Subject: Flat servo for our moulded wings

Hello,

We are a small workshop building model gliders and light survey drones with thin moulded wings. We need a digital servo that lies flat inside the wing and moves an aileron or flap, 10,000 a year. The same servo goes into left and right wings, so either broad face may be up.

There is 11.5 mm between the skins, and the servo must stay 0.5 mm clear of each. Our frame leaves 47 mm across the servo and 50 mm along its shaft, lead aside. Three M2.5 screws with 5 mm heads hold it, running through the wing's thickness onto lands 1.1 mm below the servo's middle plane. Two are 36.4 mm apart. The third is 34.45 mm behind their line, on the centre line. The shaft points forward, 8.4 mm off centre toward the lead's end. The face under the arm lies 3.75 mm ahead of the front screws.

The shaft takes our standard 25-tooth, 4.9 mm arms with an M2.5 screw. At 6 V we need 0.71 N m at stall, 460°/s unloaded, and 2.4 kg held on a 10 mm arm. Travel is 60° each way for 900 to 2100 µs pulses. The linkage fouls the skin at 85°, so the servo must stop itself before that. More than 1° of free play invites flutter.

The receiver supplies 4.8 to 6 V, at most 10.8 W per servo, through a three-way JR plug. The lead must be at least 150 mm long. Complete with lead, the servo should weigh under 32 g.

The wing keeps rain off, but field dust gets in. Hard landings stall the servo and strip gears. We do our own repairs, so the gears must be reachable with a small screwdriver.

Regards,
Wing workshop

The designer's answer:

**What the wing leaves me**

The skins allow 11.5 − 2 × 0.5 = 10.5 mm of thickness. The screw heads set the rest. The front pair leaves 36.4 − 5 = 31.4 mm for the body between them. The rear screw is 38.2 mm behind the output face, so the body must end before 35.7 mm. I take a case of 30 × 35 × 10 mm. Lugs stand out 6 mm at both sides and at the back. They are 2.2 mm thick and centred, with the 2.8 mm holes lightly countersunk on both sides, so the servo sits on the lands either way up.

The worst load given is a hard landing that stalls the servo: 0.71 N m, or 71 N on a 10 mm arm. The lasting load is 2.4 kg × 9.81 × 0.01 m = 0.24 N m, a third of that.

The motor comes first, because thickness limits it most. An 8 mm can would fit inside closed walls. Torque goes roughly with diameter squared times length, so even at 19 mm long it gives about 0.7 of what a 10 × 17 mm can gives, and the output falls to about 0.5 N m. I therefore use the 10 mm coreless can and let it reach both broad faces through windows 6 mm wide. A 0.1 mm self-adhesive PET label closes each window, making the servo 10.2 mm thick. The motor turns at 26,000 rpm unloaded and stalls at 4 mN m and 1.8 A, which at 6 V is exactly 10.8 W.

**Five meshes on two pins**

Speed asks for a ratio near 316:1. Five spur meshes give it: 27/7 × 29/8 × 28/9 × 28/9 × 21/9 = 316. In a row, each gear on its own pin, the centre distances add up to 27.8 mm. With the motor's radius and the output gear's that is 37 mm, too wide for the body. Folded back and forth between two pins, the train needs 5.1 + 5.55 + 6.05 = 16.7 mm from motor to output. I also consider idling a gear on the output's own axis. The 3 mm stem that runs down to the lower bearing would have to pass through a nine-tooth pinion with a root of 2.25 mm, so that fails.

With 3% lost in wiring and bridge and an assumed 90% a stage, the output gets 4 × 0.97 × 316 × 0.9⁵ = 0.72 N m. For speed, 26,000 rpm less 6% drag, over 316, is 77 rpm or 464°/s.

Tooth forces at stall rise from 3 N at the first wheel to 169 N at the output gear. Force divided by face width and module gives 14, 37, 96, 122 and 124 N/mm² along the train. That sorts the materials. The first mesh is brass on brass. The second is heat-treated 42CrMo4. The last three are case-hardened steel, 16MnCr5 throughout. The wheels widen from 0.8 to 3.4 mm for the same reason. The last mesh has module 0.4 and the others 0.3. I estimate about 2,300 MPa on the last flanks at stall, where one pair of teeth carries it all. Case-hardened teeth bear roughly 1.6 × 1,500 = 2,400 MPa at rest, so that is to be tested, and it is no running load.

Each compound gear is a pinion pressed into its wheel. The pinion's teeth are turned down where the wheel sits, so they bite into the brass wheel and grip the second wheel. In the two strongest gears they enter a broached spline. The wheels are turned and hobbed, which suits 10,000 a year and holds the tooth thickness that free play depends on. The pins are bought needle rollers of 1.2 and 1.5 mm, pressed into the cover and standing 0.01 mm free in the deck at their other ends. The motor stands 0.3 mm behind one pin and a blind hole ends 0.3 mm behind the other, so neither can work out.

**Output shaft and its feedback**

Two ball bearings straddle the output gear: 5 × 9 × 2.5 mm above and 2.5 × 6 × 1.8 mm below, 11.05 mm apart at their middles. The upper one leaves 0.5 mm of case on each side, and a 10 mm bearing would leave none. With the arm in its worst direction, the upper bearing carries 71 × 14.7/11.05 + 180 × 7.9/11.05 = 223 N at stall. With a cage, a bearing of this size has a static rating of about 170 N, and its balls may dent its rings. I therefore take a full-complement one: 20 balls of 1 mm fill its 7 mm ball circle, and at the handbook's 15 N/mm² or so they bear 15 × 20 × 1² = 300 N. At the lasting load the bearing carries 74 N.

The shaft's blank is metal injection moulded in case-hardening steel, with its arm spline and stop tab in place. Sintering scatters by perhaps 0.3%, or 0.027 mm across an 8.9 mm gear, while the mesh has only 0.014 mm of designed backlash. So the gear teeth are hobbed afterwards and the journals ground.

The tab swings in a sector of the middle section and stops at 75°. The bore through which the lower bearing enters leaves only 0.43 × 2.7 mm of contact. At stall that is 710 N mm / 3.2 mm / 1.16 mm² = 190 MPa, under the alloy's yield of about 275 MPa.

A potentiometer driven by its own gear would put backlash inside the feedback. Instead its hollow shaft is pressed directly on the output's flatted stem. A stamped spring leaf keeps its body seated.

**A case with half-millimetre walls**

The gear rooms leave 0.45 mm of wall at their thinnest, and pins and bearings are pressed in beside them. Moulded plastic would creep away from those fits, and die casting would struggle to fill the walls and still need every seat machined. I mill three pieces from 6061-T6 bar: a cover with the gear pins, an anodised middle section with deck and motor, and a bottom case for the electronics. A pilot, a key and a register align them. Four M1.6 × 20 screws run from recesses in the output face into the bottom case, with 4.2 mm of thread engaged. One recess on each side comes within 0.33 mm of the upper bearing's seat, the thinnest wall there.

The 14 × 15 mm board lies flat beside the motor. Its tab is bonded into a slot with silicone, and a foam pad presses on the far edge. PET film insulates both walls. The three-wire lead leaves through a rubber grommet that squeezes it by 0.3 mm. About 190 mm of it is free up to the plug, which is rated at 3 A.

**Building and opening it**

The cover lies on its face and takes the upper bearing, pins, output shaft and gears 4 to 1, with teeth and pins greased. The middle section follows with the lower bearing, then the motor with its pinion, the potentiometer and leaf, and the board. All eight wires are soldered while the board lies open. The bottom case slides over the grommet and the four screws close the stack. The labels, the plug and a twist tie round the folded lead come last.

The labels start 8.5 mm behind the output face and the upper seam is at 7.5 mm. So four screws free the cover and the gears without disturbing a label. The bearings' inner rings are a push fit, so cover and shaft part by hand.

**Against the brief**

- Thickness: met, 10.2 mm over the labels.
- Room in the frame: met, 42 mm across the lugs and 35 + 6 + 3.6 = 44.6 mm along the shaft.
- Screws: met, 2 × (15 + 3.2) = 36.4 mm apart and 38.2 − 3.75 = 34.45 mm behind. Shaft position: met, 8.4 mm off centre, with the face 3.75 mm ahead of the front screws. Arm and plug: met, 25 teeth on 4.9 mm with M2.5, and three-way JR. Either face up: met, the lugs' faces lie 1.1 mm either side of the middle plane.
- Stall torque: to be tested. 0.72 N m leaves under 2% in hand and rests on the assumed efficiency. Speed and supply have no room either, so a shortfall means cutting the train's losses or asking the workshop for more power.
- Surviving a stall: to be tested. The upper bearing carries 223 N, within its calculated rating of 300 N. Its maker has to confirm that rating, and its extra drag may cost some torque and speed. The lower bearing, at up to (180 × 3.15 + 71 × 3.65)/11.05 = 75 N, has still to be set against its catalogue static rating, and the teeth are to be tested. There is no clutch. The firmware backs off in a stall, but it can't soften a landing. That may load the arm beyond 0.71 N m, so the workshop has to tell me how hard it hits; if teeth or bearings can't bear it, the output needs a slip clutch.
- Speed: to be tested, 464°/s calculated.
- Holding 2.4 kg: the upper bearing carries it, 74 N against 170 N even with a cage. The last flanks see about 1,300 MPa against a lasting limit of roughly 1,500 MPa, so their life is to be tested. The motor's heat, (0.6 A)² × 3.3 Ω = 1.2 W, is to be tested.
- Travel: met, ±60°. Stop before 85°: met, at 75°; a fast run into it is to be tested.
- Free play: to be tested, about 0.7° estimated.
- Supply: met for 4.8 to 6 V. Power is to be tested: the motor's rated stall alone takes the full 10.8 W, with no margin for its tolerance or the controller. The controller therefore measures the supply current across a shunt and holds it to 10.8 W / 6 V = 1.8 A, its own share included, which may cost some of the scarce stall torque.
- Lead: met, about 190 mm.
- Mass: about 27 g plus 2 g of wire, inside 32 g; to be confirmed by weighing.
- Dust: to be tested. Labels and grommet close the large openings, but the seams and the shaft hole have no seals, and must get them if dust reaches the gears.
- Repair: met for the gears. The motor is bonded in, so it is replaced together with the middle section.
- 10,000 a year: met by the processes chosen.

**Open points**

Two points hold up the release: the upper bearing's maker has to confirm its static rating of 300 N, and the workshop has to give the load of a hard landing.

design.py (build123d, millimetres) builds the pieces and their assembly, and ends with product, the parts list, where each made piece names the folder of its shop programs. Its other words: bodies: what moves as one, the first standing still; joins: how the copies of a body hold; joints: a tree, each at 0 in the pose drawn; flexible: thin and springy; couples: gears, screws, belts and cables; cables: drawn only; order: each copy with the way it comes from, and how far; show: about six seconds of the product at work; part_of: the larger machine; in_place: wound, tied or threaded where it sits; yearly: how many are made in a year; spec: the ratings, loads, sizes and flows of such a product; drives: what moves each axis; tools: tool points with their payload. Part 1 of 2:

FILE: design.py
"""Slim digital wing servo: aluminium case in three pieces, five spur meshes, potentiometer feedback."""
import math
from collections import namedtuple

from build123d import *


# In every piece on the shaft line, x runs along the case's width, y across its thickness and z toward the spline.
# A depth is measured back from the output face.

# ---- Case, outside
WIDTH, THICK, HEIGHT = 30, 10, 35
CORNER_R, EDGE, SEAM_EDGE = 1, 0.2, 0.1
UPPER_SEAM, LOWER_SEAM = 7.5, 17  # depths
LUG_OUT, LUG_THICK, LUG_R = 6, 2.2, 1
LUG_HOLE, LUG_HOLE_OUT, LUG_SINK = 2.8, 3.2, 3.3
BOTTOM_LUG_WIDTH = 10
SCREW_PITCH_X, SCREW_PITCH_Y = 27.2, 7.2
RELIEF, RELIEF_R, RELIEF_DEPTH = 3.1, 2.2, 1.2  # room for a screw head in each corner, clear of the upper bearing's seat
SHAFT_HOLE = 5.2
OUTPUT_X = WIDTH / 2 - 6.6
LABEL_WIDTH, LABEL_LENGTH, LABEL_R, FILM = 11, 23, 1, 0.1
LABEL_X, LABEL_DEPTH = -7.1, 20  # its centre

# ---- Gear train, 316:1 in all. Thinning is taken off every tooth, so a mesh has twice that of backlash.
Gear = namedtuple("Gear", "module teeth shift thinning")
FINE, COARSE = 0.3, 0.4  # modules; 0.3 is the finest hob, also in the early meshes
FAST_THINNING, SLOW_THINNING = 0.015, 0.007
PINION_0, WHEEL_1 = Gear(FINE, 7, 0.55, FAST_THINNING), Gear(FINE, 27, -0.55, FAST_THINNING)
PINION_1, WHEEL_2 = Gear(FINE, 8, 0.6, FAST_THINNING), Gear(FINE, 29, -0.6, FAST_THINNING)
PINION_2, WHEEL_3 = Gear(FINE, 9, 0.5, FAST_THINNING), Gear(FINE, 28, -0.5, FAST_THINNING)
PINION_3, WHEEL_4 = Gear(FINE, 9, 0.5, SLOW_THINNING), Gear(FINE, 28, -0.5, SLOW_THINNING)
PINION_4, OUTPUT_GEAR = Gear(COARSE, 9, 0.5, SLOW_THINNING), Gear(COARSE, 21, -0.37, SLOW_THINNING)
FACE_1, FACE_2, FACE_3, FACE_4, OUTPUT_FACE = 0.8, 0.9, 1, 2.2, 3.4  # widths of the wheels
PRESSURE_ANGLE, DEDENDUM, HOB_TIP_R = 20, 1.25, 0.2  # the last two in modules
TIP_RELIEF, LARGEST_TIP = 0.1, 8.9  # off a pinion's diameter, for a land on its tips; the most that the case takes
LEVEL_GAP, END_PLAY = 0.3, 0.1  # between the teeth of two stages; of each gear stack and of the output
BOSS_HEIGHT, BOSS_WALL, GEAR_EDGE = 0.1, 0.35, 0.1  # a plain thrust boss at each end of a compound gear
HUB_PRESS = 0.04  # gear 1: the pinion's turned-down teeth bite into the brass wheel like a knurl
STEEL_HUB_PRESS, HUB_CLOSURE = 0.025, 0.02  # gear 2: its steel wheel squeezes the thin pinion, whose bore is reamed larger to allow for it
PRESS = 0.01  # interference of pins, bearings and splines
MOTOR_PRESS = 0.02  # the motor's pinion drives by its grip alone
HALF_TOOTH = 180 / WHEEL_4.teeth
MOTOR_PINION_LENGTH = 1.6


def centres(pinion, wheel):
    return round(pinion.module * ((pinion.teeth + wheel.teeth) / 2 + pinion.shift + wheel.shift), 2)


# ---- Gear pins: needle rollers to DIN 5402-3, pressed into the cover; their length is 0.27 short at most, and never long
PIN_A_D, PIN_A_LENGTH, PIN_A_TOP = 1.2, 11.8, 2.4  # carries gears 1 and 3
PIN_B_D, PIN_B_LENGTH, PIN_B_TOP = 1.5, 15.8, 0.8  # carries gears 2 and 4
PIN_PLAY, PIN_EDGE, REAM_STOCK = 0.01, 0.1, 0.1  # least play in the gears and in the deck
# The pinions' bores are reamed before their thin case goes on, and not honed after it, as they are under 3
PIN_B_X = OUTPUT_X - centres(PINION_4, OUTPUT_GEAR)
PIN_A_X = PIN_B_X - centres(PINION_3, WHEEL_4)
MOTOR_X = PIN_A_X - centres(PINION_0, WHEEL_1)

# ---- Bearings: bore, outside, width, outside of the inner ring
UPPER_BEARING = (5, 9, 2.5, 6)  # MR95 size, the largest that the case takes
LOWER_BEARING = (2.5, 6, 1.8, 3.7)  # 682X
UPPER_SEAT, LOWER_SEAT = UPPER_BEARING[1] - PRESS, LOWER_BEARING[1] - PRESS
UPPER_RING_RELIEF, RING_RELIEF_DEPTH, STEM_HOLE = 7.6, 0.15, 5.4  # keep the case off the inner rings
BEARING_WAY = 6.1  # the lower bearing goes in from the gear side

# ---- Depths of the stack, from the cover down; the gears and the output stand at the cover's end of their play
ROOF = 0.6
CEILING = ROOF + UPPER_BEARING[2]
AHEAD = LEVEL_GAP - BOSS_HEIGHT  # from a wheel's front to the end of the pinion that drives it
OUTPUT_BACK = CEILING + AHEAD + OUTPUT_FACE
WHEEL_4_BACK = OUTPUT_BACK + LEVEL_GAP + FACE_4
WHEEL_3_BACK = WHEEL_4_BACK + LEVEL_GAP + FACE_3
WHEEL_2_BACK = WHEEL_3_BACK + LEVEL_GAP + FACE_2
WHEEL_1_BACK = WHEEL_2_BACK + LEVEL_GAP + FACE_1
RIB_FACE = WHEEL_4_BACK - FACE_4 - AHEAD  # meets gear 3
PLATFORM, WELL = WHEEL_2_BACK + BOSS_HEIGHT + END_PLAY, WHEEL_1_BACK + BOSS_HEIGHT + END_PLAY  # behind gears 2 and 1
LOWER_SHOULDER = PLATFORM + END_PLAY + LOWER_BEARING[2]  # takes a push on the spline
DECK_BACK, PIN_A_HOLE_END, PIN_B_HOLE_END, DRILL_POINT = 14.5, 14.9, 16.9, 0.3  # a drill's point in diameters

# ---- Case, inside
GEAR_ROOM_R, ROOM_HALF, WELL_R, POCKET_R = 4.55, 4.45, 4.3, 2.2
POCKET_END, DECK_END, RIB_WIDTH, SKIN = 12.4, 10.2, 3, 1.8
PILOT_HEIGHT, KEY_HEIGHT, KEY_LENGTH = 0.5, 1.2, 4.5
REGISTER_HEIGHT, REGISTER_START, REGISTER_PLAY, NOSE_HOLE = 1, -3.7, 0.03, 3.6
REGISTER_FACE = LOWER_SEAM + REGISTER_HEIGHT
STOP_ANGLE, STOP_POCKET_R, STOP_SINK, STOP_SLOT, STOP_SLOT_END = 75, 3.75, 2.5, 1.5, 3.4
MOTOR_BORE, MOTOR_ROOM_R, WINDOW_WIDTH, WINDOW_END = 10.05, 5.15, 6, 30.8  # the can reaches both faces, under the labels
WALL, END_WALL, FLOOR, CHAMBER_END = 0.6, 0.8, 0.7, 12.5
BAY_X = WIDTH / 2 - END_WALL - POCKET_R
NOTCH_HEIGHT, NOTCH_LENGTH = 3, 5.8  # for the grommet
SLOT_X, SLOT_Y, SLOT_LENGTH, SLOT_WIDTH, SLOT_DEPTH = 1.5, -2.2, 5.2, 1, 2  # for the board's tab
LEAD_IN = 0.15

# ---- Screws, all M1.6
SCREW_D, SCREW_THREAD_PITCH, SCREW_CLEARANCE, TAP_DRILL = 1.6, 0.35, 1.7, 1.25
HEAD_D, HEAD_HEIGHT, HEAD_R, RECESS_SPAN, RECESS_WIDTH, RECESS_DEPTH = 2.7, 1.1, 0.7, 1.8, 0.35, 0.8
SCREW_LENGTH, CASE_TAP_DEPTH, CASE_DRILL_DEPTH = 20, 5, 6
POT_SCREW_LENGTH, POT_TAP_DEPTH, POT_DRILL_DEPTH = 3, 3.4, 4.2
POT_SCREW_PLACES = [(-1.3, 2.3), (1.9, 2.3)]

# ---- Output shaft
SPLINE_TEETH, SPLINE_D, SPLINE_ROOT, SPLINE_OUT = 25, 4.9, 4.4, 3.6  # takes a 25T 4.9 mm servo arm
SPLINE_LAND, SPLINE_NOSE_D, SPLINE_NOSE = 0.12, 4.2, 0.5
ARM_SCREW, ARM_TAP_DRILL, ARM_SINK = 2.5, 2.05, 2.7  # M2.5
ARM_TAP_DEPTH, ARM_DRILL_DEPTH = 5.5, 6.5
STEM_D, STEM_END, STEM_FLAT = 3, 16.8, 0.7  # the flat, so far from the axis, drives the potentiometer
STEM_SHOULDER = LOWER_SHOULDER - LOWER_BEARING[2] - END_PLAY
TAB_WIDTH, TAB_REACH, TAB_HEIGHT = 1.4, 3.5, 3  # meets the stops, and lies under the hob's path
TRAVEL = 60  # each way, for pulses of 900 to 2100 us

# ---- Motor and potentiometer
MOTOR_D, MOTOR_LENGTH, MOTOR_SHAFT, MOTOR_NOSE, MOTOR_NOSE_HEIGHT = 10, 17, 1, 3.5, 0.5
MOTOR_CAP_D, MOTOR_CAP, MOTOR_SHAFT_OUT = 8.4, 1, 2.6
MOTOR_TAG_PITCH, TAG_WIDTH, TAG_THICK, TAG_LENGTH = 5, 1, 0.3, 1
POT_D, POT_FLATS, POT_R, POT_HEIGHT, POT_PLAY = 8, 6.8, 1.3, 3.4, 0.05
POT_GRIP = 0.02  # interference on each flat of the body, and all round the stem
POT_SHAFT, POT_SHAFT_LENGTH, POT_FLOAT = 4, 2.5, 0.2  # hollow; it floats along the axis with the output
POT_BOSS_D, POT_BOSS_HEIGHT, POT_TAG_PITCH, POT_TAG_Y = 1.6, 0.3, 1.7, 2.4  # the boss lifts the retainer's tongue 0.2
RETAINER_THICK, RETAINER_MARGIN, RETAINER_R, TONGUE_WIDTH = 0.3, 1.9, 0.6, 2.4

# ---- Controller board, from its corner next to the motor and the middle section
BOARD_WIDTH, BOARD_LENGTH, BOARD_THICK, BOARD_R = 14, 15, 0.8, 0.5
BOARD_X, BOARD_DEPTH, BOARD_TAB = -2, 18.2, 4
LEAD_PADS, LEAD_PAD_HOLE = [(10.2, 1.5), (10.2, 3.5), (10.2, 5.5)], 0.8  # minus, plus, signal
POT_PADS, POT_PAD_HOLE = [(8.3, 8.4), (9.8, 8.4), (11.3, 8.4)], 0.6  # minus, wiper, 3.3 V
MOTOR_PADS, MOTOR_PAD_HOLE = [(2.3, 9.8), (5.9, 9.8)], 0.7
LINER_WIDTH, LINER_LENGTH, LINER_X, LINER_DEPTH = 12, 14.5, 4, 26.5
PAD_LENGTH, PAD_WIDTH, PAD_THICK, PAD_X, PAD_Y = 6, 5, 1.6, 7, -1.6

# ---- Lead, grommet, plug and tie
WIRE, INNER_WIRE = 1.3, 0.7
LEAD_DEPTH = LOWER_SEAM + NOTCH_LENGTH / 2
GROMMET_OUT, GROMMET_LIP, GROMMET_TIP_WALL, GROMMET_IN, GROMMET_R = 2.5, 0.7, 0.8, 2.2, 0.6
GROMMET_SQUEEZE = 0.3  # its slot is smaller than the lead, and takes the pull off the solder
PLUG_PITCH, PLUG_LENGTH, PLUG_WIDTH, PLUG_THICK, PLUG_KEY = 2.54, 14.2, 7.7, 2.5, 0.6  # JR servo plug
COLLAR_LENGTH, COLLAR_WIDTH, COLLAR_THICK = 5.2, 8.3, 2.8
CAVITY_WIDTH, CAVITY_THICK, CAVITY_LENGTH, PLUG_PIN_HOLE = 1.9, 1.7, 13.2, 1
LATCH_LENGTH, LATCH_WIDTH, LATCH_WINDOW = 3.4, 1.3, 5.8
CRIMP_START, CRIMP_LENGTH, CONTACT_WALL = 2, 3, 0.15
PLUG_AT, PLUG_HEADING, PLUG_LEAN = (34.9, 33.4), 23, 14
TIE_AT, TIE_R, TIE_PITCH, TIE_TURNS, TIE_TAIL = (37.3, 13), 3.1, 2, 2.5, 2.7
TIE_WIDTH, TIE_FOIL, TIE_WIRE = 2.8, 0.08, 0.5
LEAD_RUN = [  # the middle wire's x, y and z, and the ribbon's roll from flat
    (22.5, 21.5, 5.5, 22), (26, 22.9, 5.6, 45), (29.5, 22.5, 5.2, 65), (32.7, 19.9, 4.5, 80), (34.9, 15.5, 3.6, 90),
    (35.45, 11, 3.4, 90), (35.6, 7, 3.2, 90), (36.3, 1.8, 2.8, 90), (37, -3, 2.3, 90), (37.5, -7.2, 2, 90),
    (39.6, -9.5, 2, 90), (41.7, -7.2, 2, 90), (41.5, -3, 2.3, 90), (40.4, 1.8, 2.8, 90), (39.5, 7, 3.2, 90),
    (39.35, 11, 3.4, 90), (39.5, 15.5, 3.3, 90), (41.3, 20.8, 3, 90), (42.9, 27.6, 2.9, 95), (44.7, 33.3, 2.9, 105),
    (44.7, 37.2, 2.9, 100), (42, 37.1, 2.8, 90), (39.4, 33.7, 2.7, 85), (38.6, 28.5, 2.8, 90), (38.6, 21.8, 3.1, 90),
    (38.2, 15.5, 3.4, 90), (38.05, 11, 3.4, 90), (38.2, 7, 3.2, 90), (39.1, 1.8, 2.8, 90), (40.2, -3, 2.3, 90),
    (40.4, -7.2, 2, 90), (39.6, -8.2, 2, 90), (38.8, -7.2, 2, 90), (38.3, -3, 2.3, 90), (37.7, 1.8, 2.8, 90),
    (36.9, 7, 3.2, 90), (36.75, 11, 3.4, 90), (36.4, 15.5, 3.4, 90), (36, 20.5, 3.6, 90), (35.7, 25.5, 3.9, 86)]

AXIS_Z = FILM + THICK / 2
ON_BASE = (Align.CENTER, Align.CENTER, Align.MIN)
HANGING = (Align.CENTER, Align.CENTER, Align.MAX)
SCREW_PLACES = [(sx * SCREW_PITCH_X / 2, sy * SCREW_PITCH_Y / 2) for sx, sy in ((1, 1), (-1, 1), (-1, -1), (1, -1))]


def level(depth, origin=0):
    """The plane at a depth, in a piece whose origin lies at the depth given second."""
    return Plane.XY.offset(origin - depth)


def polar(radius, angle):
    return radius * math.cos(angle), radius * math.sin(angle)


# ---------------------------------------------------------------- outlines of the case
def case_outline():
    with BuildSketch() as outline:
        RectangleRounded(WIDTH, THICK, CORNER_R)
    return outline.sketch


def face_outline():
    """The output face, with a relief in each corner."""
    with BuildSketch() as outline:
        Rectangle(WIDTH, THICK)
        with GridLocations(WIDTH, THICK, 2, 2):
            RectangleRounded(2 * RELIEF, 2 * RELIEF, RELIEF_R, mode=Mode.SUBTRACT)
    return outline.sketch


def span(x0, x1, play=0):
    """A pocket as wide as the gears' room, from x0 to x1; with play, what fits into it."""
    with BuildSketch() as pocket:
        with Locations(((x0 + x1) / 2, 0)):
            RectangleRounded(x1 - x0 - 2 * play, 2 * (ROOM_HALF - play), POCKET_R - play)
    return pocket.sketch


def wheel_room(pin_x, radius):
    """From the motor's pinion to the far side of the wheel on that pin."""
    with BuildSketch() as room:
        with Locations((-DECK_END, 0)):
            Rectangle(pin_x + DECK_END, 2 * min(radius, ROOM_HALF), align=(Align.MIN, Align.CENTER))
        fillet(room.vertices().group_by(Axis.X)[0], POCKET_R)
        with Locations((pin_x, 0)):
            Circle(radius)
    return room.sketch


def gear_room(start):
    """The cover's room, from x = start to the far side of the output gear."""
    with BuildSketch() as room:
        add(span(start, OUTPUT_X + POCKET_R))
        with Locations((OUTPUT_X, 0)):
            Circle(GEAR_ROOM_R)
    return room.sketch


def cover_key():
    """Enters the motor end of the cover, and keeps it from turning about the pilot."""
    return span(-POCKET_END, KEY_LENGTH - POCKET_END, REGISTER_PLAY)


def stop_pocket():
    """The sector in which the output's tab swings; its two ends are the stops, run out by a slot so that the whole tab bears."""
    with BuildSketch() as sector:
        Circle(STOP_POCKET_R)
        for side in (1, -1):
            with Locations(Rot(0, 0, side * STOP_ANGLE) * Pos(0, side * (TAB_WIDTH / 2 + STOP_POCKET_R))):
                Rectangle(4 * STOP_POCKET_R, 2 * STOP_POCKET_R, mode=Mode.SUBTRACT)
        for side in (1, -1):
            with Locations(Rot(0, 0, side * STOP_ANGLE) * Pos(STOP_SLOT_END / 2, side * (TAB_WIDTH - STOP_SLOT) / 2)):
                SlotCenterToCenter(STOP_SLOT_END, STOP_SLOT)
    return Pos(OUTPUT_X, 0) * sector.sketch


def chamber():
    """The bottom case's room, with a bay between the screws at each end, eased round the motor."""
    with BuildSketch() as room:
        with Locations((MOTOR_X, 0)):
            Circle(MOTOR_ROOM_R)
        Rectangle(2 * BAY_X, 2 * THICK, mode=Mode.SUBTRACT)
        RectangleRounded(2 * CHAMBER_END, THICK - 2 * WALL, POCKET_R)
        with Locations((BAY_X, 0), (-BAY_X, 0)):
            Circle(POCKET_R)
    return room.sketch


def register():
    """The pad and the tongue that enter the bottom case."""
    end = CHAMBER_END - REGISTER_PLAY
    with BuildSketch() as pads:
        with Locations(((REGISTER_START + end) / 2, 0)):
            RectangleRounded(end - REGISTER_START, THICK - 2 * (WALL + REGISTER_PLAY), POCKET_R - REGISTER_PLAY)
        with Locations((-BAY_X, 0)):
            Circle(POCKET_R - REGISTER_PLAY)
    return pads.sketch


def pot_outline(play=0, grip=0):
    with BuildSketch() as outline:
        Circle(POT_D / 2 + play)
        Rectangle(2 * POT_D, POT_FLATS - 2 * grip, mode=Mode.INTERSECT)
        fillet([v for v in outline.vertices() if abs(v.Y) > POT_FLATS / 4], POT_R - play)
    return outline.sketch


def lug_plate(length, width, holes):
    """A flat lug in the case's middle plane: length along x, width along z."""
    with BuildPart() as plate:
        with BuildSketch(Plane.XZ):
            RectangleRounded(length, width, LUG_R)
        extrude(amount=LUG_THICK / 2, both=True)
        chamfer(plate.edges().filter_by(Plane.XZ), EDGE)
        for side in (Plane.XZ, Plane.XZ.rotated((0, 0, 180))):
            with Locations(side.offset(LUG_THICK / 2)), Locations(*holes):
                CounterSinkHole(LUG_HOLE / 2, LUG_SINK / 2, counter_sink_angle=90)
    return plate.part


# ---------------------------------------------------------------- case
def make_top_cover():
    """Origin: the middle of the output face."""
    hole_x = WIDTH / 2 + LUG_HOLE_OUT
    lugs = lug_plate(WIDTH + 2 * LUG_OUT, UPPER_SEAM, [(hole_x, 0), (-hole_x, 0)])
    with BuildPart() as cover:
        extrude(level(RELIEF_DEPTH) * case_outline(), RELIEF_DEPTH - UPPER_SEAM)
        extrude(face_outline(), -RELIEF_DEPTH)
        chamfer(cover.edges().group_by(Axis.Z)[-1], EDGE)
        chamfer(cover.edges().group_by(Axis.Z)[0], SEAM_EDGE)
        with Locations(level(UPPER_SEAM / 2)):
            add(lugs)
        # rooms for the gears, either side of the rib that holds pin A
        extrude(level(RIB_FACE) * gear_room(-POCKET_END), -UPPER_SEAM, mode=Mode.SUBTRACT)
        extrude(level(CEILING) * gear_room(PIN_A_X + RIB_WIDTH / 2), -UPPER_SEAM, mode=Mode.SUBTRACT)
        extrude(level(SKIN) * span(-POCKET_END, PIN_A_X - RIB_WIDTH / 2), -UPPER_SEAM, mode=Mode.SUBTRACT)
        # bearing seat and shaft hole
        for diameter, depth in ((UPPER_SEAT, ROOF), (UPPER_RING_RELIEF, ROOF - RING_RELIEF_DEPTH), (SHAFT_HOLE, 0)):
            with Locations((OUTPUT_X, 0, -depth)):
                Cylinder(diameter / 2, UPPER_SEAM, align=HANGING, mode=Mode.SUBTRACT)
        with Locations((OUTPUT_X, 0, -CEILING)):
            Cone(GEAR_ROOM_R, UPPER_SEAT / 2, GEAR_ROOM_R - UPPER_SEAT / 2, align=ON_BASE, mode=Mode.SUBTRACT)
        # reamed seats of the pins, with their lead-ins
        for x, diameter, top, mouth in ((PIN_A_X, PIN_A_D, PIN_A_TOP, RIB_FACE), (PIN_B_X, PIN_B_D, PIN_B_TOP, CEILING)):
            with Locations(Location((x, 0, -mouth), (180, 0, 0))):
                CounterSinkHole((diameter - PRESS) / 2, diameter / 2 + PIN_EDGE, mouth - top, 90)
            with Locations((x, 0, -top)):
                Cone((diameter - REAM_STOCK) / 2, 0, DRILL_POINT * (diameter - REAM_STOCK), align=ON_BASE, mode=Mode.SUBTRACT)
        with Locations(*SCREW_PLACES):
            Hole(SCREW_CLEARANCE / 2)
    return cover.part


def make_middle_section():
    """Origin: the middle of its face toward the cover."""
    top = UPPER_SEAM
    with BuildPart() as middle:
        extrude(case_outline(), UPPER_SEAM - LOWER_SEAM)
        # pilot and key for the cover, register for the bottom case
        with Locations((OUTPUT_X, 0)):
            Cylinder(GEAR_ROOM_R - REGISTER_PLAY, PILOT_HEIGHT, align=ON_BASE)
        chamfer(middle.edges().group_by(Axis.Z)[-1], SEAM_EDGE)
        extrude(cover_key(), KEY_HEIGHT)
        extrude(level(LOWER_SEAM, top) * register(), -REGISTER_HEIGHT)
        chamfer(middle.edges().group_by(Axis.Z)[-1] + middle.edges().group_by(Axis.Z)[0], EDGE)
        # gear deck in two steps, stop sector
        extrude(level(PLATFORM, top) * wheel_room(PIN_B_X, GEAR_ROOM_R), PLATFORM, mode=Mode.SUBTRACT)
        extrude(level(WELL, top) * wheel_room(PIN_A_X, WELL_R), WELL, mode=Mode.SUBTRACT)
        extrude(Plane.XY.offset(-STOP_SINK) * stop_pocket(), STOP_SINK + PILOT_HEIGHT, mode=Mode.SUBTRACT)
        # reamed holes for the pins' free ends: A opens into the motor bore, B is blind and keeps its pin in the cover's seat
        for x, diameter, mouth, end in ((PIN_A_X, PIN_A_D, WELL, PIN_A_HOLE_END), (PIN_B_X, PIN_B_D, PLATFORM, PIN_B_HOLE_END)):
            with Locations((x, 0, top - mouth)):
                CounterSinkHole((diameter + PIN_PLAY) / 2, diameter / 2 + PIN_EDGE, end - mouth, 90)
            with Locations((x, 0, top - end)):
                Cone(0, (diameter - REAM_STOCK) / 2, DRILL_POINT * (diameter - REAM_STOCK), align=HANGING, mode=Mode.SUBTRACT)
        # lower bearing's reamed seat, open toward the gears, with its shoulder behind
        for diameter, depth in ((BEARING_WAY, PLATFORM), (LOWER_SEAT, LOWER_SHOULDER), (STEM_HOLE, DECK_BACK)):
            with Locations((OUTPUT_X, 0, top - depth)):
                Cylinder(diameter / 2, HEIGHT, align=ON_BASE, mode=Mode.SUBTRACT)
        with Locations((OUTPUT_X, 0, top - PLATFORM)):
            Cone(LOWER_SEAT / 2, BEARING_WAY / 2, (BEARING_WAY - LOWER_SEAT) / 2, align=HANGING, mode=Mode.SUBTRACT)
        # motor bore, with a window in each broad face
        with Locations((MOTOR_X, 0, top - DECK_BACK)):
            Cylinder(MOTOR_BORE / 2, HEIGHT, align=HANGING, mode=Mode.SUBTRACT)
            Box(WINDOW_WIDTH, 2 * THICK, HEIGHT, align=HANGING, mode=Mode.SUBTRACT)
            Cylinder(NOSE_HOLE / 2, HEIGHT, align=ON_BASE, mode=Mode.SUBTRACT)
        # potentiometer pocket, tight on its flats and open toward the grommet
        extrude(level(DECK_BACK, top) * Pos(OUTPUT_X, 0) * pot_outline(POT_PLAY, POT_GRIP), -HEIGHT, mode=Mode.SUBTRACT)
        with Locations((CHAMBER_END, 0, top - LOWER_SEAM)):
            Box(2 * POCKET_R, 2 * POCKET_R, HEIGHT, align=HANGING, mode=Mode.SUBTRACT)
        # M1.6 for the retainer's screws, slot for the board
        with Locations(level(REGISTER_FACE, top)), Locations(*POT_SCREW_PLACES):
            Cylinder(SCREW_D / 2, POT_TAP_DEPTH, align=ON_BASE, mode=Mode.SUBTRACT)
            Cylinder(TAP_DRILL / 2, POT_DRILL_DEPTH, align=ON_BASE, mode=Mode.SUBTRACT)
        with BuildSketch(level(REGISTER_FACE, top)):
            with Locations((SLOT_X, SLOT_Y)):
                SlotOverall(SLOT_LENGTH, SLOT_WIDTH)
        extrude(amount=SLOT_DEPTH, mode=Mode.SUBTRACT)
        with Locations(*SCREW_PLACES):
            Hole(SCREW_CLEARANCE / 2)
    return middle.part


def make_bottom_case():
    """Origin: the middle of its open end."""
    top = LOWER_SEAM
    lug = lug_plate(BOTTOM_LUG_WIDTH, 2 * LUG_OUT, [(0, -LUG_HOLE_OUT)])
    with BuildPart() as case:
        extrude(case_outline(), LOWER_SEAM - HEIGHT)
        chamfer(case.edges().group_by(Axis.Z)[0], EDGE)
        chamfer(case.edges().group_by(Axis.Z)[-1], SEAM_EDGE)
        with Locations(level(HEIGHT, top)):
            add(lug)
        # room for motor and board, motor windows, notch for the grommet
        extrude(level(HEIGHT - FLOOR, top) * chamber(), HEIGHT, mode=Mode.SUBTRACT)
        with Locations((MOTOR_X, 0)):
            Box(WINDOW_WIDTH, 2 * THICK, WINDOW_END - top, align=HANGING, mode=Mode.SUBTRACT)
        with Locations((WIDTH / 2, 0)):
            Box(WIDTH - 2 * BAY_X, NOTCH_HEIGHT, NOTCH_LENGTH, align=HANGING, mode=Mode.SUBTRACT)
        # M1.6 for the case screws
        with Locations(*SCREW_PLACES):
            Hole(SCREW_D / 2, CASE_TAP_DEPTH)
            Hole(TAP_DRILL / 2, CASE_DRILL_DEPTH)
    return case.part


# ---------------------------------------------------------------- gears
def tip_diameter(gear):
    return min(gear.module * (gear.teeth + 2 + 2 * gear.shift) - (TIP_RELIEF if gear.shift > 0 else 0), LARGEST_TIP)


def involute(gear):
    """The outline of a hobbed spur gear, with a tooth on +x: involute flanks, and the root fillets that the hob's rounded tip leaves."""
    angle, step = math.radians(PRESSURE_ANGLE), 2 * math.pi / gear.teeth
    pitch_r, tip_r, hob_r = gear.module * gear.teeth / 2, tip_diameter(gear) / 2, gear.module * HOB_TIP_R
    base_r, sunk = pitch_r * math.cos(angle), gear.module * (DEDENDUM - gear.shift) - hob_r
    half = (gear.module * (math.pi / 2 + 2 * gear.shift * math.tan(angle)) - gear.thinning) / 2

    def on_fillet(lean):
        rolled = sunk * math.tan(lean)
        out, aside = pitch_r - sunk - hob_r * math.cos(lean), rolled + hob_r * math.sin(lean)
        return math.hypot(out, aside), (half + sunk * math.tan(angle) + hob_r / math.cos(angle) + rolled) / pitch_r - math.atan2(aside, out)

    def on_flank(radius):
        roll = math.acos(base_r / radius)
        return radius, half / pitch_r + math.tan(angle) - angle - math.tan(roll) + roll

    flank = [on_fillet(math.radians(lean)) for lean in (0, 25, 45, 58)] + [on_flank(base_r + (tip_r - base_r) * k / 6) for k in range(1, 7)]
    (root_r, at_root), (_, at_tip) = flank[0], flank[-1]
    with BuildSketch() as outline:
        with BuildLine():
            for here in (k * step for k in range(gear.teeth)):
                Spline([polar(r, here - a) for r, a in flank])
                ThreePointArc([polar(tip_r, here + a) for a in (-at_tip, 0, at_tip)])
                Spline([polar(r, here + a) for r, a in reversed(flank)])
                ThreePointArc([polar(root_r, here + a) for a in (at_root, step / 2, step - at_root)])
        make_face()
    return outline.sketch


# A compound gear: its wheel and that wheel's width, its pinion and the width that this drives, its pin, the press on its hub, and its play on the pin as reamed.
Cluster = namedtuple("Cluster", "wheel face pinion driven_face pin press play")
GEAR_1 = Cluster(WHEEL_1, FACE_1, PINION_1, FACE_2, PIN_A_D, HUB_PRESS, PIN_PLAY)
GEAR_2 = Cluster(WHEEL_2, FACE_2, PINION_2, FACE_3, PIN_B_D, STEEL_HUB_PRESS, PIN_PLAY + HUB_CLOSURE)
GEAR_3 = Cluster(WHEEL_3, FACE_3, PINION_3, FACE_4, PIN_A_D, PRESS, PIN_PLAY)
GEAR_4 = Cluster(WHEEL_4, FACE_4, PINION_4, OUTPUT_FACE, PIN_B_D, PRESS, PIN_PLAY)


def hub_bore(cluster):
    """The wheel's bore; in a splined wheel, over the grooves."""
    return cluster.pinion.module * (cluster.pinion.teeth + 1)


def spline_bore(cluster):
    return cluster.pinion.module * (cluster.pinion.teeth - 1)


def pinion_profile(cluster, over=0):
    """Radius and height along a compound gear's pinion: boss, hub, teeth (so much over their tips), boss."""
    boss_r, hub_r, tip_r = cluster.pin / 2 + BOSS_WALL, (hub_bore(cluster) + cluster.press) / 2, tip_diameter(cluster.pinion) / 2 + over
    shoulder = BOSS_HEIGHT + cluster.face
    length = shoulder + LEVEL_GAP + cluster.driven_face + AHEAD
    return [(boss_r, 0), (boss_r, BOSS_HEIGHT), (hub_r - GEAR_EDGE, BOSS_HEIGHT), (hub_r, BOSS_HEIGHT + GEAR_EDGE), (hub_r, shoulder),
            (tip_r, shoulder), (tip_r, length - BOSS_HEIGHT), (boss_r, length - BOSS_HEIGHT), (boss_r, length)]


def pinion(cluster):
    """Its teeth are turned down where the wheel sits, flush with the wheel's back"""
    profile, bore_r = pinion_profile(cluster, cluster.pinion.module), (cluster.pin + cluster.play) / 2
    length = profile[-1][1]
    with BuildPart() as gear:
        with BuildSketch(Plane.XZ):
            Polygon((bore_r, 0), *profile, (bore_r, length), align=None)
        revolve(axis=Axis.Z)
        extrude(involute(cluster.pinion), length, mode=Mode.INTERSECT)
    return gear.part


def hub_spline(cluster, turn=0):
    """The section of a hard wheel's bore: its pinion's teeth, tight on their flanks and tips."""
    teeth = involute(cluster.pinion._replace(thinning=cluster.pinion.thinning + PRESS))
    with BuildSketch() as section:
        add(teeth, rotation=turn)
        Circle(hub_bore(cluster) / 2, mode=Mode.INTERSECT)
        Circle(spline_bore(cluster) / 2)
    return section.sketch


def wheel(cluster, spline=None):
    """With a lead-in at the side from which its pinion is pressed in"""
    bore = spline_bore(cluster) if spline else hub_bore(cluster)
    with BuildPart() as gear:
        extrude(involute(cluster.wheel), cluster.face)
        with Locations((0, 0, cluster.face)):
            CounterSinkHole(bore / 2, hub_bore(cluster) / 2 + GEAR_EDGE, counter_sink_angle=90)
        if spline:
            extrude(spline, cluster.face, mode=Mode.SUBTRACT)
    return gear.part


def make_motor_pinion():
    with BuildPart() as gear:
        extrude(involute(PINION_0), MOTOR_PINION_LENGTH)
        Hole((MOTOR_SHAFT - MOTOR_PRESS) / 2)
    return gear.part


def make_small_pinion():
    return pinion(GEAR_1)


def make_second_pinion():
    return pinion(GEAR_2)


def make_third_pinion():
    return pinion(GEAR_3)


def make_fourth_pinion():
    return pinion(GEAR_4)


def make_brass_wheel():
    return wheel(GEAR_1)


def make_second_wheel():
    return wheel(GEAR_2)


def make_third_wheel():
    return wheel(GEAR_3, hub_spline(GEAR_3))


def make_fourth_wheel():
    return wheel(GEAR_4, hub_spline(GEAR_4, -HALF_TOOTH))


def spline_outline():
    step, land = 2 * math.pi / SPLINE_TEETH, SPLINE_LAND / SPLINE_D
    tooth = ((SPLINE_ROOT, land - step / 2), (SPLINE_D, -land), (SPLINE_D, land), (SPLINE_ROOT, step / 2 - land))
    with BuildSketch() as outline:
        Polygon(*[polar(d / 2, k * step + a) for k in range(SPLINE_TEETH) for d, a in tooth], align=None)
    return outline.sketch


def make_output_shaft(stock=0):
    """Origin: the back of its gear. With stock on its journals it is the blank, without teeth or thread."""
    top = OUTPUT_BACK
    tip, journal_end, stem_shoulder, end = top + SPLINE_OUT, top - ROOF, top - STEM_SHOULDER, top - STEM_END
    upper_r, lower_r, collar_r = UPPER_BEARING[0] / 2 + stock, LOWER_BEARING[0] / 2 + stock, UPPER_BEARING[3] / 2
    with BuildPart() as shaft:
        # spline, with its nose
        extrude(level(ROOF, top) * spline_outline(), ROOF + SPLINE_OUT)
        with BuildSketch(Plane.XZ):
            Polygon((SPLINE_NOSE_D / 2, tip), (SPLINE_D - SPLINE_NOSE_D / 2, tip - 2 * SPLINE_NOSE), (SPLINE_D, tip), align=None)
        revolve(axis=Axis.Z, mode=Mode.SUBTRACT)
        # journals, collar and stem
        with BuildSketch(Plane.XZ):
            Polygon((0, end), (lower_r - LEAD_IN, end), (lower_r, end + LEAD_IN), (lower_r, stem_shoulder), (STEM_D / 2, stem_shoulder),
                    (STEM_D / 2, 0), (collar_r, 0), (collar_r, top - CEILING), (upper_r, top - CEILING), (upper_r, journal_end), (0, journal_end), align=None)
        revolve(axis=Axis.Z)
        # gear, stop tab and flat for the potentiometer
        if stock:
            Cylinder(tip_diameter(OUTPUT_GEAR) / 2, OUTPUT_FACE, align=ON_BASE)
        else:
            extrude(involute(OUTPUT_GEAR), OUTPUT_FACE)
        with BuildSketch():
            Rectangle(TAB_REACH, TAB_WIDTH, align=(Align.MIN, Align.CENTER))
            Circle(TAB_REACH, mode=Mode.INTERSECT)
        extrude(amount=-TAB_HEIGHT)
        with BuildSketch(Plane.XZ):
            Polygon((STEM_FLAT - LEAD_IN, end), (STEM_D, end), (STEM_D, top - DECK_BACK), (STEM_FLAT, top - DECK_BACK), (STEM_FLAT, end + LEAD_IN), align=None)
        extrude(amount=STEM_D, both=True, mode=Mode.SUBTRACT)
        # M2.5 for the arm's screw
        with Locations((0, 0, tip)):
            CounterSinkHole(ARM_TAP_DRILL / 2, ARM_SINK / 2, ARM_DRILL_DEPTH, 90)
            if not stock:
                Hole(ARM_SCREW / 2, ARM_TAP_DEPTH)
    return shaft.part


# ---------------------------------------------------------------- retainer, board and soft pieces
def retainer_corners():
    (first, y), (second, _) = POT_SCREW_PLACES
    left, right, far, side = first - RETAINER_MARGIN, second + RETAINER_MARGIN, y + RETAINER_MARGIN, TONGUE_WIDTH / 2
    return [(left, -side), (OUTPUT_X + side, -side), (OUTPUT_X + side, side), (right, side), (right, far), (left, far)]


def make_potentiometer_retainer():
    """Two screws hold its foot flat on the register; its tongue is a spring that presses on the middle of the potentiometer"""
    with BuildPart() as retainer:
        with BuildSketch() as outline:
            Polygon(*retainer_corners(), align=None)
            fillet(outline.vertices(), RETAINER_R)
        extrude(amount=RETAINER_THICK)
        with Locations(*POT_SCREW_PLACES):
            Hole(SCREW_CLEARANCE / 2)
    return retainer.part


BOARD_TAB_X = SLOT_X - BOARD_X
BOARD_TAB_LENGTH = BOARD_DEPTH - (REGISTER_FACE - SLOT_DEPTH)


def board_outline():
    left, right = BOARD_TAB_X - BOARD_TAB / 2, BOARD_TAB_X + BOARD_TAB / 2
    with BuildSketch() as outline:
        Polygon((0, 0), (left, 0), (left, -BOARD_TAB_LENGTH), (right, -BOARD_TAB_LENGTH), (right, 0),
                (BOARD_WIDTH, 0), (BOARD_WIDTH, BOARD_LENGTH), (0, BOARD_LENGTH), align=None)
        fillet(outline.vertices(), BOARD_R)
    return outline.sketch


def make_controller_board():
    with BuildPart() as board:
        extrude(board_outline(), BOARD_THICK)
        for pads, hole in ((LEAD_PADS, LEAD_PAD_HOLE), (POT_PADS, POT_PAD_HOLE), (MOTOR_PADS, MOTOR_PAD_HOLE)):
            with Locations(*pads):
                Hole(hole / 2)
    return board.part


def die_cut(length, width, thickness):
    with BuildPart() as sheet:
        with BuildSketch():
            RectangleRounded(length, width, LABEL_R)
        extrude(amount=thickness)
    return sheet.part


def make_label():
    """Closes a motor window. A second one lies on the underside"""
    return die_cut(LABEL_WIDTH, LABEL_LENGTH, FILM)


def make_insulating_film():
    return die_cut(LINER_WIDTH, LINER_LENGTH, FILM)


def make_foam_pad():
    return die_cut(PAD_LENGTH, PAD_WIDTH, PAD_THICK)  # presses the board into its slot


def make_grommet():
    """Origin: where the lead leaves the case, along +x; y runs along the case and z across it"""
    with BuildPart() as grommet:
        # tapered head outside
        with BuildSketch(Plane.YZ):
            RectangleRounded(NOTCH_LENGTH + 2 * GROMMET_LIP, NOTCH_HEIGHT + 2 * GROMMET_LIP, GROMMET_R)
        with BuildSketch(Plane.YZ.offset(GROMMET_OUT)):
            RectangleRounded(3 * WIRE + 2 * GROMMET_TIP_WALL, WIRE + 2 * GROMMET_TIP_WALL, GROMMET_R)
        loft()
        # neck, and the inner head that fills the end of the bay
        with BuildSketch(Plane.XZ):
            with Locations((BAY_X - WIDTH / 2, 0)):
                Circle(POCKET_R)
            Rectangle(GROMMET_IN, THICK, align=(Align.MAX, Align.CENTER), mode=Mode.INTERSECT)
            Rectangle(GROMMET_IN, NOTCH_HEIGHT, align=(Align.MAX, Align.CENTER))
        extrude(amount=NOTCH_LENGTH / 2, both=True)
        extrude(Plane.YZ * ribbon_section(), WIDTH, both=True, mode=Mode.SUBTRACT)
    return grommet.part


def ribbon_section():
    with BuildSketch() as section:
        SlotOverall(3 * WIRE - GROMMET_SQUEEZE, WIRE - GROMMET_SQUEEZE)
    return section.sketch


# ---------------------------------------------------------------- bought parts
def pan_screw(length):
    with BuildPart() as screw:
        Cylinder(HEAD_D / 2, HEAD_HEIGHT, align=ON_BASE)
        fillet(screw.edges().sort_by(Axis.Z)[-1], HEAD_R)
        Cylinder(SCREW_D / 2, length, align=HANGING)
        chamfer(screw.edges().sort_by(Axis.Z)[0], EDGE)
        with BuildSketch(Plane.XZ, Plane.YZ):  # cross recess
            Polygon((-RECESS_SPAN / 2, HEAD_HEIGHT), (-RECESS_WIDTH, HEAD_HEIGHT - RECESS_DEPTH),
                    (RECESS_WIDTH, HEAD_HEIGHT - RECESS_DEPTH), (RECESS_SPAN / 2, HEAD_HEIGHT), align=None)
        extrude(amount=RECESS_WIDTH / 2, both=True, mode=Mode.SUBTRACT)
        with Locations((0, 0, HEAD_HEIGHT)):
            Cone(RECESS_WIDTH / 4, RECESS_SPAN / 4, RECESS_DEPTH, align=HANGING, mode=Mode.SUBTRACT)
    return screw.part


def make_case_screw():
    return pan_screw(SCREW_LENGTH)


def make_potentiometer_screw():
    return pan_screw(POT_SCREW_LENGTH)


def needle_roller(diameter, length):
    with BuildPart() as pin:
        Cylinder(diameter / 2, length, align=HANGING)
        chamfer(pin.edges().filter_by(GeomType.CIRCLE), PIN_EDGE)
    return pin.part


def make_gear_pin():
    return needle_roller(PIN_A_D, PIN_A_LENGTH)


def make_main_gear_pin():
    return needle_roller(PIN_B_D, PIN_B_LENGTH)


def inner_ring(bore, outside, width, shoulder):
    with BuildPart() as ring:
        Cylinder(shoulder / 2, width, align=ON_BASE)
        Hole(bore / 2)
        chamfer(ring.edges().filter_by(GeomType.CIRCLE).sort_by(SortBy.RADIUS)[:2], GEAR_EDGE)
    return ring.part


def outer_ring(bore, outside, width, shoulder):
    with BuildPart() as ring:
        Cylinder(outside / 2, width, align=ON_BASE)
        chamfer(ring.edges().filter_by(GeomType.CIRCLE), GEAR_EDGE)
        with Locations((0, 0, 0), (0, 0, width)):
            Cylinder((outside - shoulder + bore) / 2, 2 * EDGE, mode=Mode.SUBTRACT)
        Hole(shoulder / 2 + REGISTER_PLAY)
    return ring.part


def make_upper_bearing_inner_ring():
    return inner_ring(*UPPER_BEARING)


def make_upper_bearing_outer_ring():
    return outer_ring(*UPPER_BEARING)


def make_lower_bearing_inner_ring():
    return inner_ring(*LOWER_BEARING)


def make_lower_bearing_outer_ring():
    return outer_ring(*LOWER_BEARING)


def make_motor_can():
    """Origin: its front face. The brush cap is open on the axis, so that an anvil backs the shaft while the pinion is pressed on"""
    with BuildPart() as can:
        Cylinder(MOTOR_D / 2, MOTOR_LENGTH - MOTOR_CAP, align=HANGING)
        fillet(can.edges().filter_by(GeomType.CIRCLE), 2 * EDGE)
        Cylinder(MOTOR_CAP_D / 2, MOTOR_LENGTH, align=HANGING)
        Cylinder(MOTOR_NOSE / 2, MOTOR_NOSE_HEIGHT, align=ON_BASE)
        with Locations((0, 0, -MOTOR_LENGTH)), GridLocations(MOTOR_TAG_PITCH, 0, 2, 1):
            Box(TAG_THICK, TAG_WIDTH, TAG_LENGTH, align=HANGING)  # solder tags
        Hole(MOTOR_SHAFT / 2 + REGISTER_PLAY)
    return can.part


def make_motor_rotor():
    with BuildPart() as rotor:
        with Locations((0, 0, MOTOR_SHAFT_OUT)):
            Cylinder(MOTOR_SHAFT / 2, MOTOR_SHAFT_OUT + MOTOR_LENGTH - EDGE, align=HANGING)
        chamfer(rotor.edges().sort_by(Axis.Z)[-1], GEAR_EDGE)
    return rotor.part


def make_potentiometer_body():
    """Origin: its front face, which lies on the floor of its pocket"""
    with BuildPart() as body:
        extrude(pot_outline(), -POT_HEIGHT)
        chamfer(body.edges().group_by(Axis.Z)[-1], EDGE)
        Cylinder(POT_BOSS_D / 2, POT_HEIGHT + POT_BOSS_HEIGHT, align=HANGING)
        Hole(POT_SHAFT / 2 + POT_PLAY, POT_SHAFT_LENGTH + 2 * POT_FLOAT)
        with Locations((0, POT_TAG_Y, -POT_HEIGHT)), GridLocations(POT_TAG_PITCH, 0, 3, 1):
            Box(TAG_WIDTH, TAG_THICK, TAG_LENGTH, align=HANGING)  # solder tags
    return body.part


def make_potentiometer_shaft():
    """The wiper's hollow hub, whose D hole is a light press on the output's stem"""
    with BuildPart() as shaft:
        Cylinder(POT_SHAFT / 2, POT_SHAFT_LENGTH, align=HANGING)
        with BuildSketch():
            Circle(LOWER_BEARING[0] / 2 - POT_GRIP)
            with Locations((STEM_FLAT - POT_GRIP, 0)):
                Rectangle(POT_SHAFT, POT_SHAFT, align=(Align.MIN, Align.CENTER), mode=Mode.SUBTRACT)
        extrude(amount=-POT_SHAFT_LENGTH, mode=Mode.SUBTRACT)
    return shaft.part


def make_plug_housing():
    """Origin: the middle of its wire end; the nose points to +z and the latches to +y."""
    with BuildPart() as housing:
        with BuildSketch() as nose:
            Rectangle(PLUG_WIDTH, PLUG_THICK)
            chamfer(nose.vertices().group_by(Axis.Y)[0], PLUG_KEY)  # keys it against reversal
        extrude(amount=PLUG_LENGTH)
        chamfer(housing.edges().group_by(Axis.Z)[-1], EDGE)
        Box(COLLAR_WIDTH, COLLAR_THICK, COLLAR_LENGTH, align=ON_BASE)
        with Locations((COLLAR_WIDTH / 6, -COLLAR_THICK / 2, COLLAR_LENGTH / 2)):
            Cylinder(PLUG_PIN_HOLE / 2, EDGE, rotation=(90, 0, 0), mode=Mode.SUBTRACT)  # gate dimple
        with GridLocations(PLUG_PITCH, 0, 3, 1):
            Box(CAVITY_WIDTH, CAVITY_THICK, CAVITY_LENGTH, align=ON_BASE, mode=Mode.SUBTRACT)
            Box(PLUG_PIN_HOLE, PLUG_PIN_HOLE, PLUG_LENGTH, align=ON_BASE, mode=Mode.SUBTRACT)
        with BuildSketch(Plane.XZ):  # a window round each latch
            with Locations((0, COLLAR_LENGTH)), GridLocations(PLUG_PITCH, 0, 3, 1):
                Rectangle(CAVITY_WIDTH, LATCH_WINDOW, align=(Align.CENTER, Align.MIN))
                Rectangle(LATCH_WIDTH, LATCH_LENGTH, align=(Align.CENTER, Align.MIN), mode=Mode.SUBTRACT)
        extrude(amount=-PLUG_THICK, mode=Mode.SUBTRACT)
    return housing.part


def make_socket_contact():
    """A box socket for a 0.64 square pin, behind it a channel and the crimp barrel"""
    box_start = COLLAR_LENGTH + LATCH_LENGTH
    with BuildPart() as contact:
        with Locations((0, 0, CRIMP_START)):
            Box(CAVITY_THICK, CAVITY_THICK, CAVITY_LENGTH - CRIMP_START, align=ON_BASE)
            Cylinder(WIRE / 2, CRIMP_LENGTH, align=ON_BASE, mode=Mode.SUBTRACT)
        with Locations((0, CAVITY_THICK / 2, CRIMP_START + CRIMP_LENGTH)):
            Box(CAVITY_WIDTH, CAVITY_THICK, box_start - CRIMP_START - CRIMP_LENGTH, align=ON_BASE, mode=Mode.SUBTRACT)
        with Locations((0, 0, box_start + CONTACT_WALL)):
            Box(CAVITY_THICK - 2 * CONTACT_WALL, CAVITY_THICK - 2 * CONTACT_WALL, PLUG_LENGTH, align=ON_BASE, mode=Mode.SUBTRACT)
    return contact.part


def make_twist_tie():
    """A foil strip with a wire core, wound round the folded lead so that each turn laps the last."""
    with BuildPart() as tie:
        with BuildLine() as winding:
            Helix(TIE_PITCH, TIE_PITCH * TIE_TURNS, TIE_R, lefthand=True)
        with BuildSketch(Plane.XZ) as strip:
            with Locations((TIE_R, 0)):
                Rectangle(TIE_FOIL, TIE_WIDTH, rotation=4)
                Circle(TIE_WIRE / 2)
        sweep(path=winding.line, is_frenet=True)
        extrude(strip.sketch, TIE_TAIL, dir=(0, 1, 0))  # its loose end
    return tie.part


# ---------------------------------------------------------------- places
def point(x, depth, across=0):
    return [x, depth, AXIS_Z + across]


def place(x, depth, across=0, turn=0):
    """Puts a piece's z along the shaft line, toward the spline."""
    return Location(point(x, depth, across), (90, 0, turn))

BOARD_PLACE = Location(point(BOARD_X, BOARD_DEPTH, SLOT_Y - BOARD_THICK / 2))
PLUG_Z = (COLLAR_WIDTH * math.cos(math.radians(PLUG_LEAN)) + COLLAR_THICK * math.sin(math.radians(PLUG_LEAN))) / 2
PLUG_PLACE = Pos(*PLUG_AT, PLUG_Z) * Rot(0, 0, PLUG_HEADING) * Location(Plane((0, 0, 0), x_dir=(0, 0, 1), z_dir=(0, 1, 0))) * Rot(0, 0, PLUG_LEAN)

if __name__ == "__main__":
    case_screw, pot_screw, label, film, contact = make_case_screw(), make_potentiometer_screw(), make_label(), make_insulating_film(), make_socket_contact()
    assembly = Compound(children=[
        place(0, 0) * make_top_cover(),  # Top cover-1
        place(0, UPPER_SEAM) * make_middle_section(),  # Middle section-1
        place(0, LOWER_SEAM) * make_bottom_case(),  # Bottom case-1
        *[place(x, RELIEF_DEPTH, y) * case_screw for x, y in SCREW_PLACES],  # Case screw
        place(OUTPUT_X, OUTPUT_BACK) * make_output_shaft(),  # Output shaft-1
        place(OUTPUT_X, CEILING) * make_upper_bearing_inner_ring(),  # Upper bearing inner ring-1
        place(OUTPUT_X, CEILING) * make_upper_bearing_outer_ring(),  # Upper bearing outer ring-1
        place(OUTPUT_X, LOWER_SHOULDER) * make_lower_bearing_inner_ring(),  # Lower bearing inner ring-1
        place(OUTPUT_X, LOWER_SHOULDER) * make_lower_bearing_outer_ring(),  # Lower bearing outer ring-1
        place(PIN_A_X, PIN_A_TOP) * make_gear_pin(),  # Gear pin-1
        place(PIN_B_X, PIN_B_TOP) * make_main_gear_pin(),  # Main gear pin-1
        place(PIN_A_X, WHEEL_1_BACK) * make_brass_wheel(),  # Brass wheel-1
        place(PIN_A_X, WHEEL_1_BACK + BOSS_HEIGHT) * make_small_pinion(),  # Small pinion-1
        place(PIN_B_X, WHEEL_2_BACK) * make_second_wheel(),  # Second wheel-1
        place(PIN_B_X, WHEEL_2_BACK + BOSS_HEIGHT) * make_second_pinion(),  # Second pinion-1
        place(PIN_A_X, WHEEL_3_BACK) * make_third_wheel(),  # Third wheel-1
        place(PIN_A_X, WHEEL_3_BACK + BOSS_HEIGHT) * make_third_pinion(),  # Third pinion-1
        place(PIN_B_X, WHEEL_4_BACK, turn=HALF_TOOTH) * make_fourth_wheel(),  # Fourth wheel-1
        place(PIN_B_X, WHEEL_4_BACK + BOSS_HEIGHT) * make_fourth_pinion(),  # Fourth pinion-1
        place(MOTOR_X, DECK_BACK) * make_motor_can(),  # Motor can-1
        place(MOTOR_X, DECK_BACK) * make_motor_rotor(),  # Motor rotor-1
        place(MOTOR_X, DECK_BACK - MOTOR_SHAFT_OUT + MOTOR_PINION_LENGTH) * make_motor_pinion(),  # Motor pinion-1
        place(OUTPUT_X, DECK_BACK) * make_potentiometer_body(),  # Potentiometer body-1
        place(OUTPUT_X, DECK_BACK + POT_FLOAT) * make_potentiometer_shaft(),  # Potentiometer shaft-1
        place(0, REGISTER_FACE + RETAINER_THICK) * make_potentiometer_retainer(),  # Potentiometer retainer-1
        *[Location(point(x, REGISTER_FACE + RETAINER_THICK, y), (-90, 0, 0)) * pot_screw for x, y in POT_SCREW_PLACES],  # Potentiometer screw
        BOARD_PLACE * make_controller_board(),  # Controller board-1
        *[Location(point(LINER_X, LINER_DEPTH, side * (THICK / 2 - WALL)), (90 + side * 90, 0, 0)) * film for side in (-1, 1)],  # Insulating film
        place(PAD_X, HEIGHT - FLOOR, PAD_Y) * make_foam_pad(),  # Foam pad-1
        Location(point(WIDTH / 2, LEAD_DEPTH)) * make_grommet(),  # Grommet-1
        *[Location(point(LABEL_X, LABEL_DEPTH, side * THICK / 2), (90 - side * 90, 0, 0)) * label for side in (1, -1)],  # Label
        PLUG_PLACE * make_plug_housing(),  # Plug housing-1
        *[PLUG_PLACE * Pos(way * PLUG_PITCH, 0) * contact for way in (-1, 0, 1)],  # Socket contact
        Location((*TIE_AT, TIE_R + TIE_WIRE / 2), (90, 0, 170)) * make_twist_tie(),  # Twist tie-1
    ])


# ---------------------------------------------------------------- wires
def wire(diameter, colour, points, first, last):
    """A wire on the case through these points; it leaves along first and arrives along last."""
    points = [Vector(*p) for p in points]
    ways = [Vector(*first), *((b - a).normalized() + (c - b).normalized() for a, b, c in zip(points, points[1:], points[2:])), Vector(*last)]
    return {"d": diameter, "finish": colour + " plastic", "through": [["case", list(p), list(w.normalized())] for p, w in zip(points, ways)]}


def on_board(pad):
    return (BOARD_PLACE * Pos(*pad, BOARD_THICK)).position


def lead_wire(way, colour):
    """One wire of the lead, from its pad through the grommet and the tie to its contact; way is -1, 0 or 1."""
    points = [on_board(LEAD_PADS[way + 1])]
    points += [point(x, LEAD_DEPTH + way * WIRE) for x in (BAY_X, WIDTH / 2, WIDTH / 2 + GROMMET_OUT, WIDTH / 2 + GROMMET_OUT + WIRE)]
    spine = [Vector(point(WIDTH / 2 + GROMMET_OUT, LEAD_DEPTH)), *(Vector(p[:3]) for p in LEAD_RUN), PLUG_PLACE.position]
    for before, here, after, (*_, roll) in zip(spine, spine[1:], spine[2:], LEAD_RUN):
        left = Vector(0, 0, 1).cross(after - before).normalized()
        points.append(here + (left * math.cos(math.radians(roll)) + Vector(0, 0, math.sin(math.radians(roll)))) * (way * WIRE))
    points += [(PLUG_PLACE * Pos(way * PLUG_PITCH, 0, z)).position for z in (-WIRE, 0, CRIMP_START + CRIMP_LENGTH)]
    chord = (Vector(points[1]) - points[0]).normalized()
    run = wire(WIRE, colour, points, chord * (2 * chord.X) - Vector(1, 0, 0), Plane(PLUG_PLACE).z_dir)  # one arc from its pad
    run["through"][1][2] = [1, 0, 0]  # straight through the grommet
    return run


def pot_wire(way, colour):
    tag = point(OUTPUT_X + way * POT_TAG_PITCH, DECK_BACK + POT_HEIGHT + TAG_LENGTH, POT_TAG_Y)
    return wire(INNER_WIRE, colour, [tag, on_board(POT_PADS[way + 1])], (0, 1, 0), (0, 0.3, -1))


def motor_wire(way, colour):
    tag = point(MOTOR_X + way * MOTOR_TAG_PITCH / 2, DECK_BACK + MOTOR_LENGTH + TAG_LENGTH)
    over = [point(MOTOR_X + MOTOR_TAG_PITCH / 2, DECK_BACK + MOTOR_LENGTH + 2 * TAG_LENGTH, 1)] if way < 0 else []
    return wire(INNER_WIRE, colour, [tag, *over, on_board(MOTOR_PADS[way < 0])], (1, 0.2, 0.2), (0.4, -0.6, -1))


# ---------------------------------------------------------------- product
MOTOR = "coreless brushed DC motor 10 x 17, shaft 1, 6 V, 26000 rpm, stall 4 mN m at 1.8 A"
POTENTIOMETER = "servo potentiometer 8 mm, 5k linear, 220 deg, hollow shaft with a 2.5 D hole"
PLUG = "JR servo plug, 3 ways, 2.54 pitch, 3 A, with crimp contacts"
MR95, BEARING_682X = "full-complement ball bearing, MR95 size, 5 x 9 x 2.5, 20 balls of 1", "ball bearing 682X, 2.5 x 6 x 1.8"
CASE_ALLOY, BRASS, GEAR_STEEL, HARD_STEEL = "aluminium 6061-T6", "brass C360", "alloy steel 42CrMo4", "case-hardening steel 16MnCr5"
SPRING_STEEL = "stainless spring steel 301"
FRONT, BACK = [0, -1, 0], [0, 1, 0]
GEARS = {"gear 1": ("Brass wheel-1", "Small pinion-1"), "gear 2": ("Second wheel-1", "Second pinion-1"),
         "gear 3": ("Third wheel-1", "Third pinion-1"), "gear 4": ("Fourth wheel-1", "Fourth pinion-1")}
ARM = 10  # radius at which the load is rated


def screw_thread(length):
    return [{"male": True, "d": SCREW_D, "pitch": SCREW_THREAD_PITCH, "from": [0, 0, 0], "to": [0, 0, -length]}]


def hinge(name, x, **more):
    return {"name": name, "type": "hinge", "on": "case", "moves": name, "at": point(x, UPPER_SEAM), "axis": BACK, **more}


product = {
    "name": "Slim digital wing servo, 10 mm",
    "yearly": 10000,
    "pieces": {
        "Top cover": {"folder": "top_cover", "material": CASE_ALLOY, "finish": "aluminium"},
        "Middle section": {"folder": "middle_section", "material": CASE_ALLOY, "finish": "#8f1628 anodised aluminium"},
        "Bottom case": {"folder": "bottom_case", "material": CASE_ALLOY, "finish": "aluminium"},
        "Output shaft": {"folder": "output_shaft", "material": HARD_STEEL, "finish": "#63676a steel"},
        "Motor pinion": {"folder": "motor_pinion", "material": BRASS, "finish": "brass"},
        "Brass wheel": {"folder": "brass_wheel", "material": BRASS, "finish": "brass"},
        "Small pinion": {"folder": "small_pinion", "material": GEAR_STEEL, "finish": "steel"},
        "Second wheel": {"folder": "second_wheel", "material": GEAR_STEEL, "finish": "steel"},
        "Second pinion": {"folder": "second_pinion", "material": HARD_STEEL, "finish": "steel"},
        "Third wheel": {"folder": "third_wheel", "material": HARD_STEEL, "finish": "steel"},
        "Third pinion": {"folder": "third_pinion", "material": HARD_STEEL, "finish": "steel"},
        "Fourth wheel": {"folder": "fourth_wheel", "material": HARD_STEEL, "finish": "steel"},
        "Fourth pinion": {"folder": "fourth_pinion", "material": HARD_STEEL, "finish": "steel"},
        "Potentiometer retainer": {"folder": "potentiometer_retainer", "material": SPRING_STEEL, "finish": "stainless steel", "flexible": True},
        "Controller board": {"folder": "controller_board", "material": "FR4", "finish": "green plastic"},
        "Insulating film": {"folder": "insulating_film", "material": "PET", "finish": "#d99a2b plastic"},
        "Foam pad": {"folder": "foam_pad", "material": "foam", "finish": "dark grey foam"},
        "Grommet": {"folder": "grommet", "material": "rubber NBR", "finish": "black rubber"},
        "Label": {"folder": "label", "material": "PET", "finish": "#f4503a plastic"},
        "Case screw": {"bought": "cross-recess pan head precision screw M1.6 x 20, head 2.7", "material": "steel", "finish": "nickel", "threads": screw_thread(SCREW_LENGTH)},
        "Potentiometer screw": {"bought": "cross-recess pan head precision screw M1.6 x 3, head 2.7", "material": "steel", "finish": "nickel", "threads": screw_thread(POT_SCREW_LENGTH)},
        "Gear pin": {"bought": "needle roller 1.2 x 11.8, DIN 5402-3 G2, hardened and ground, 60 HRC", "material": "bearing steel 100Cr6", "finish": "steel"},
        "Main gear pin": {"bought": "needle roller 1.5 x 15.8, DIN 5402-3 G2, hardened and ground, 60 HRC", "material": "bearing steel 100Cr6", "finish": "steel"},
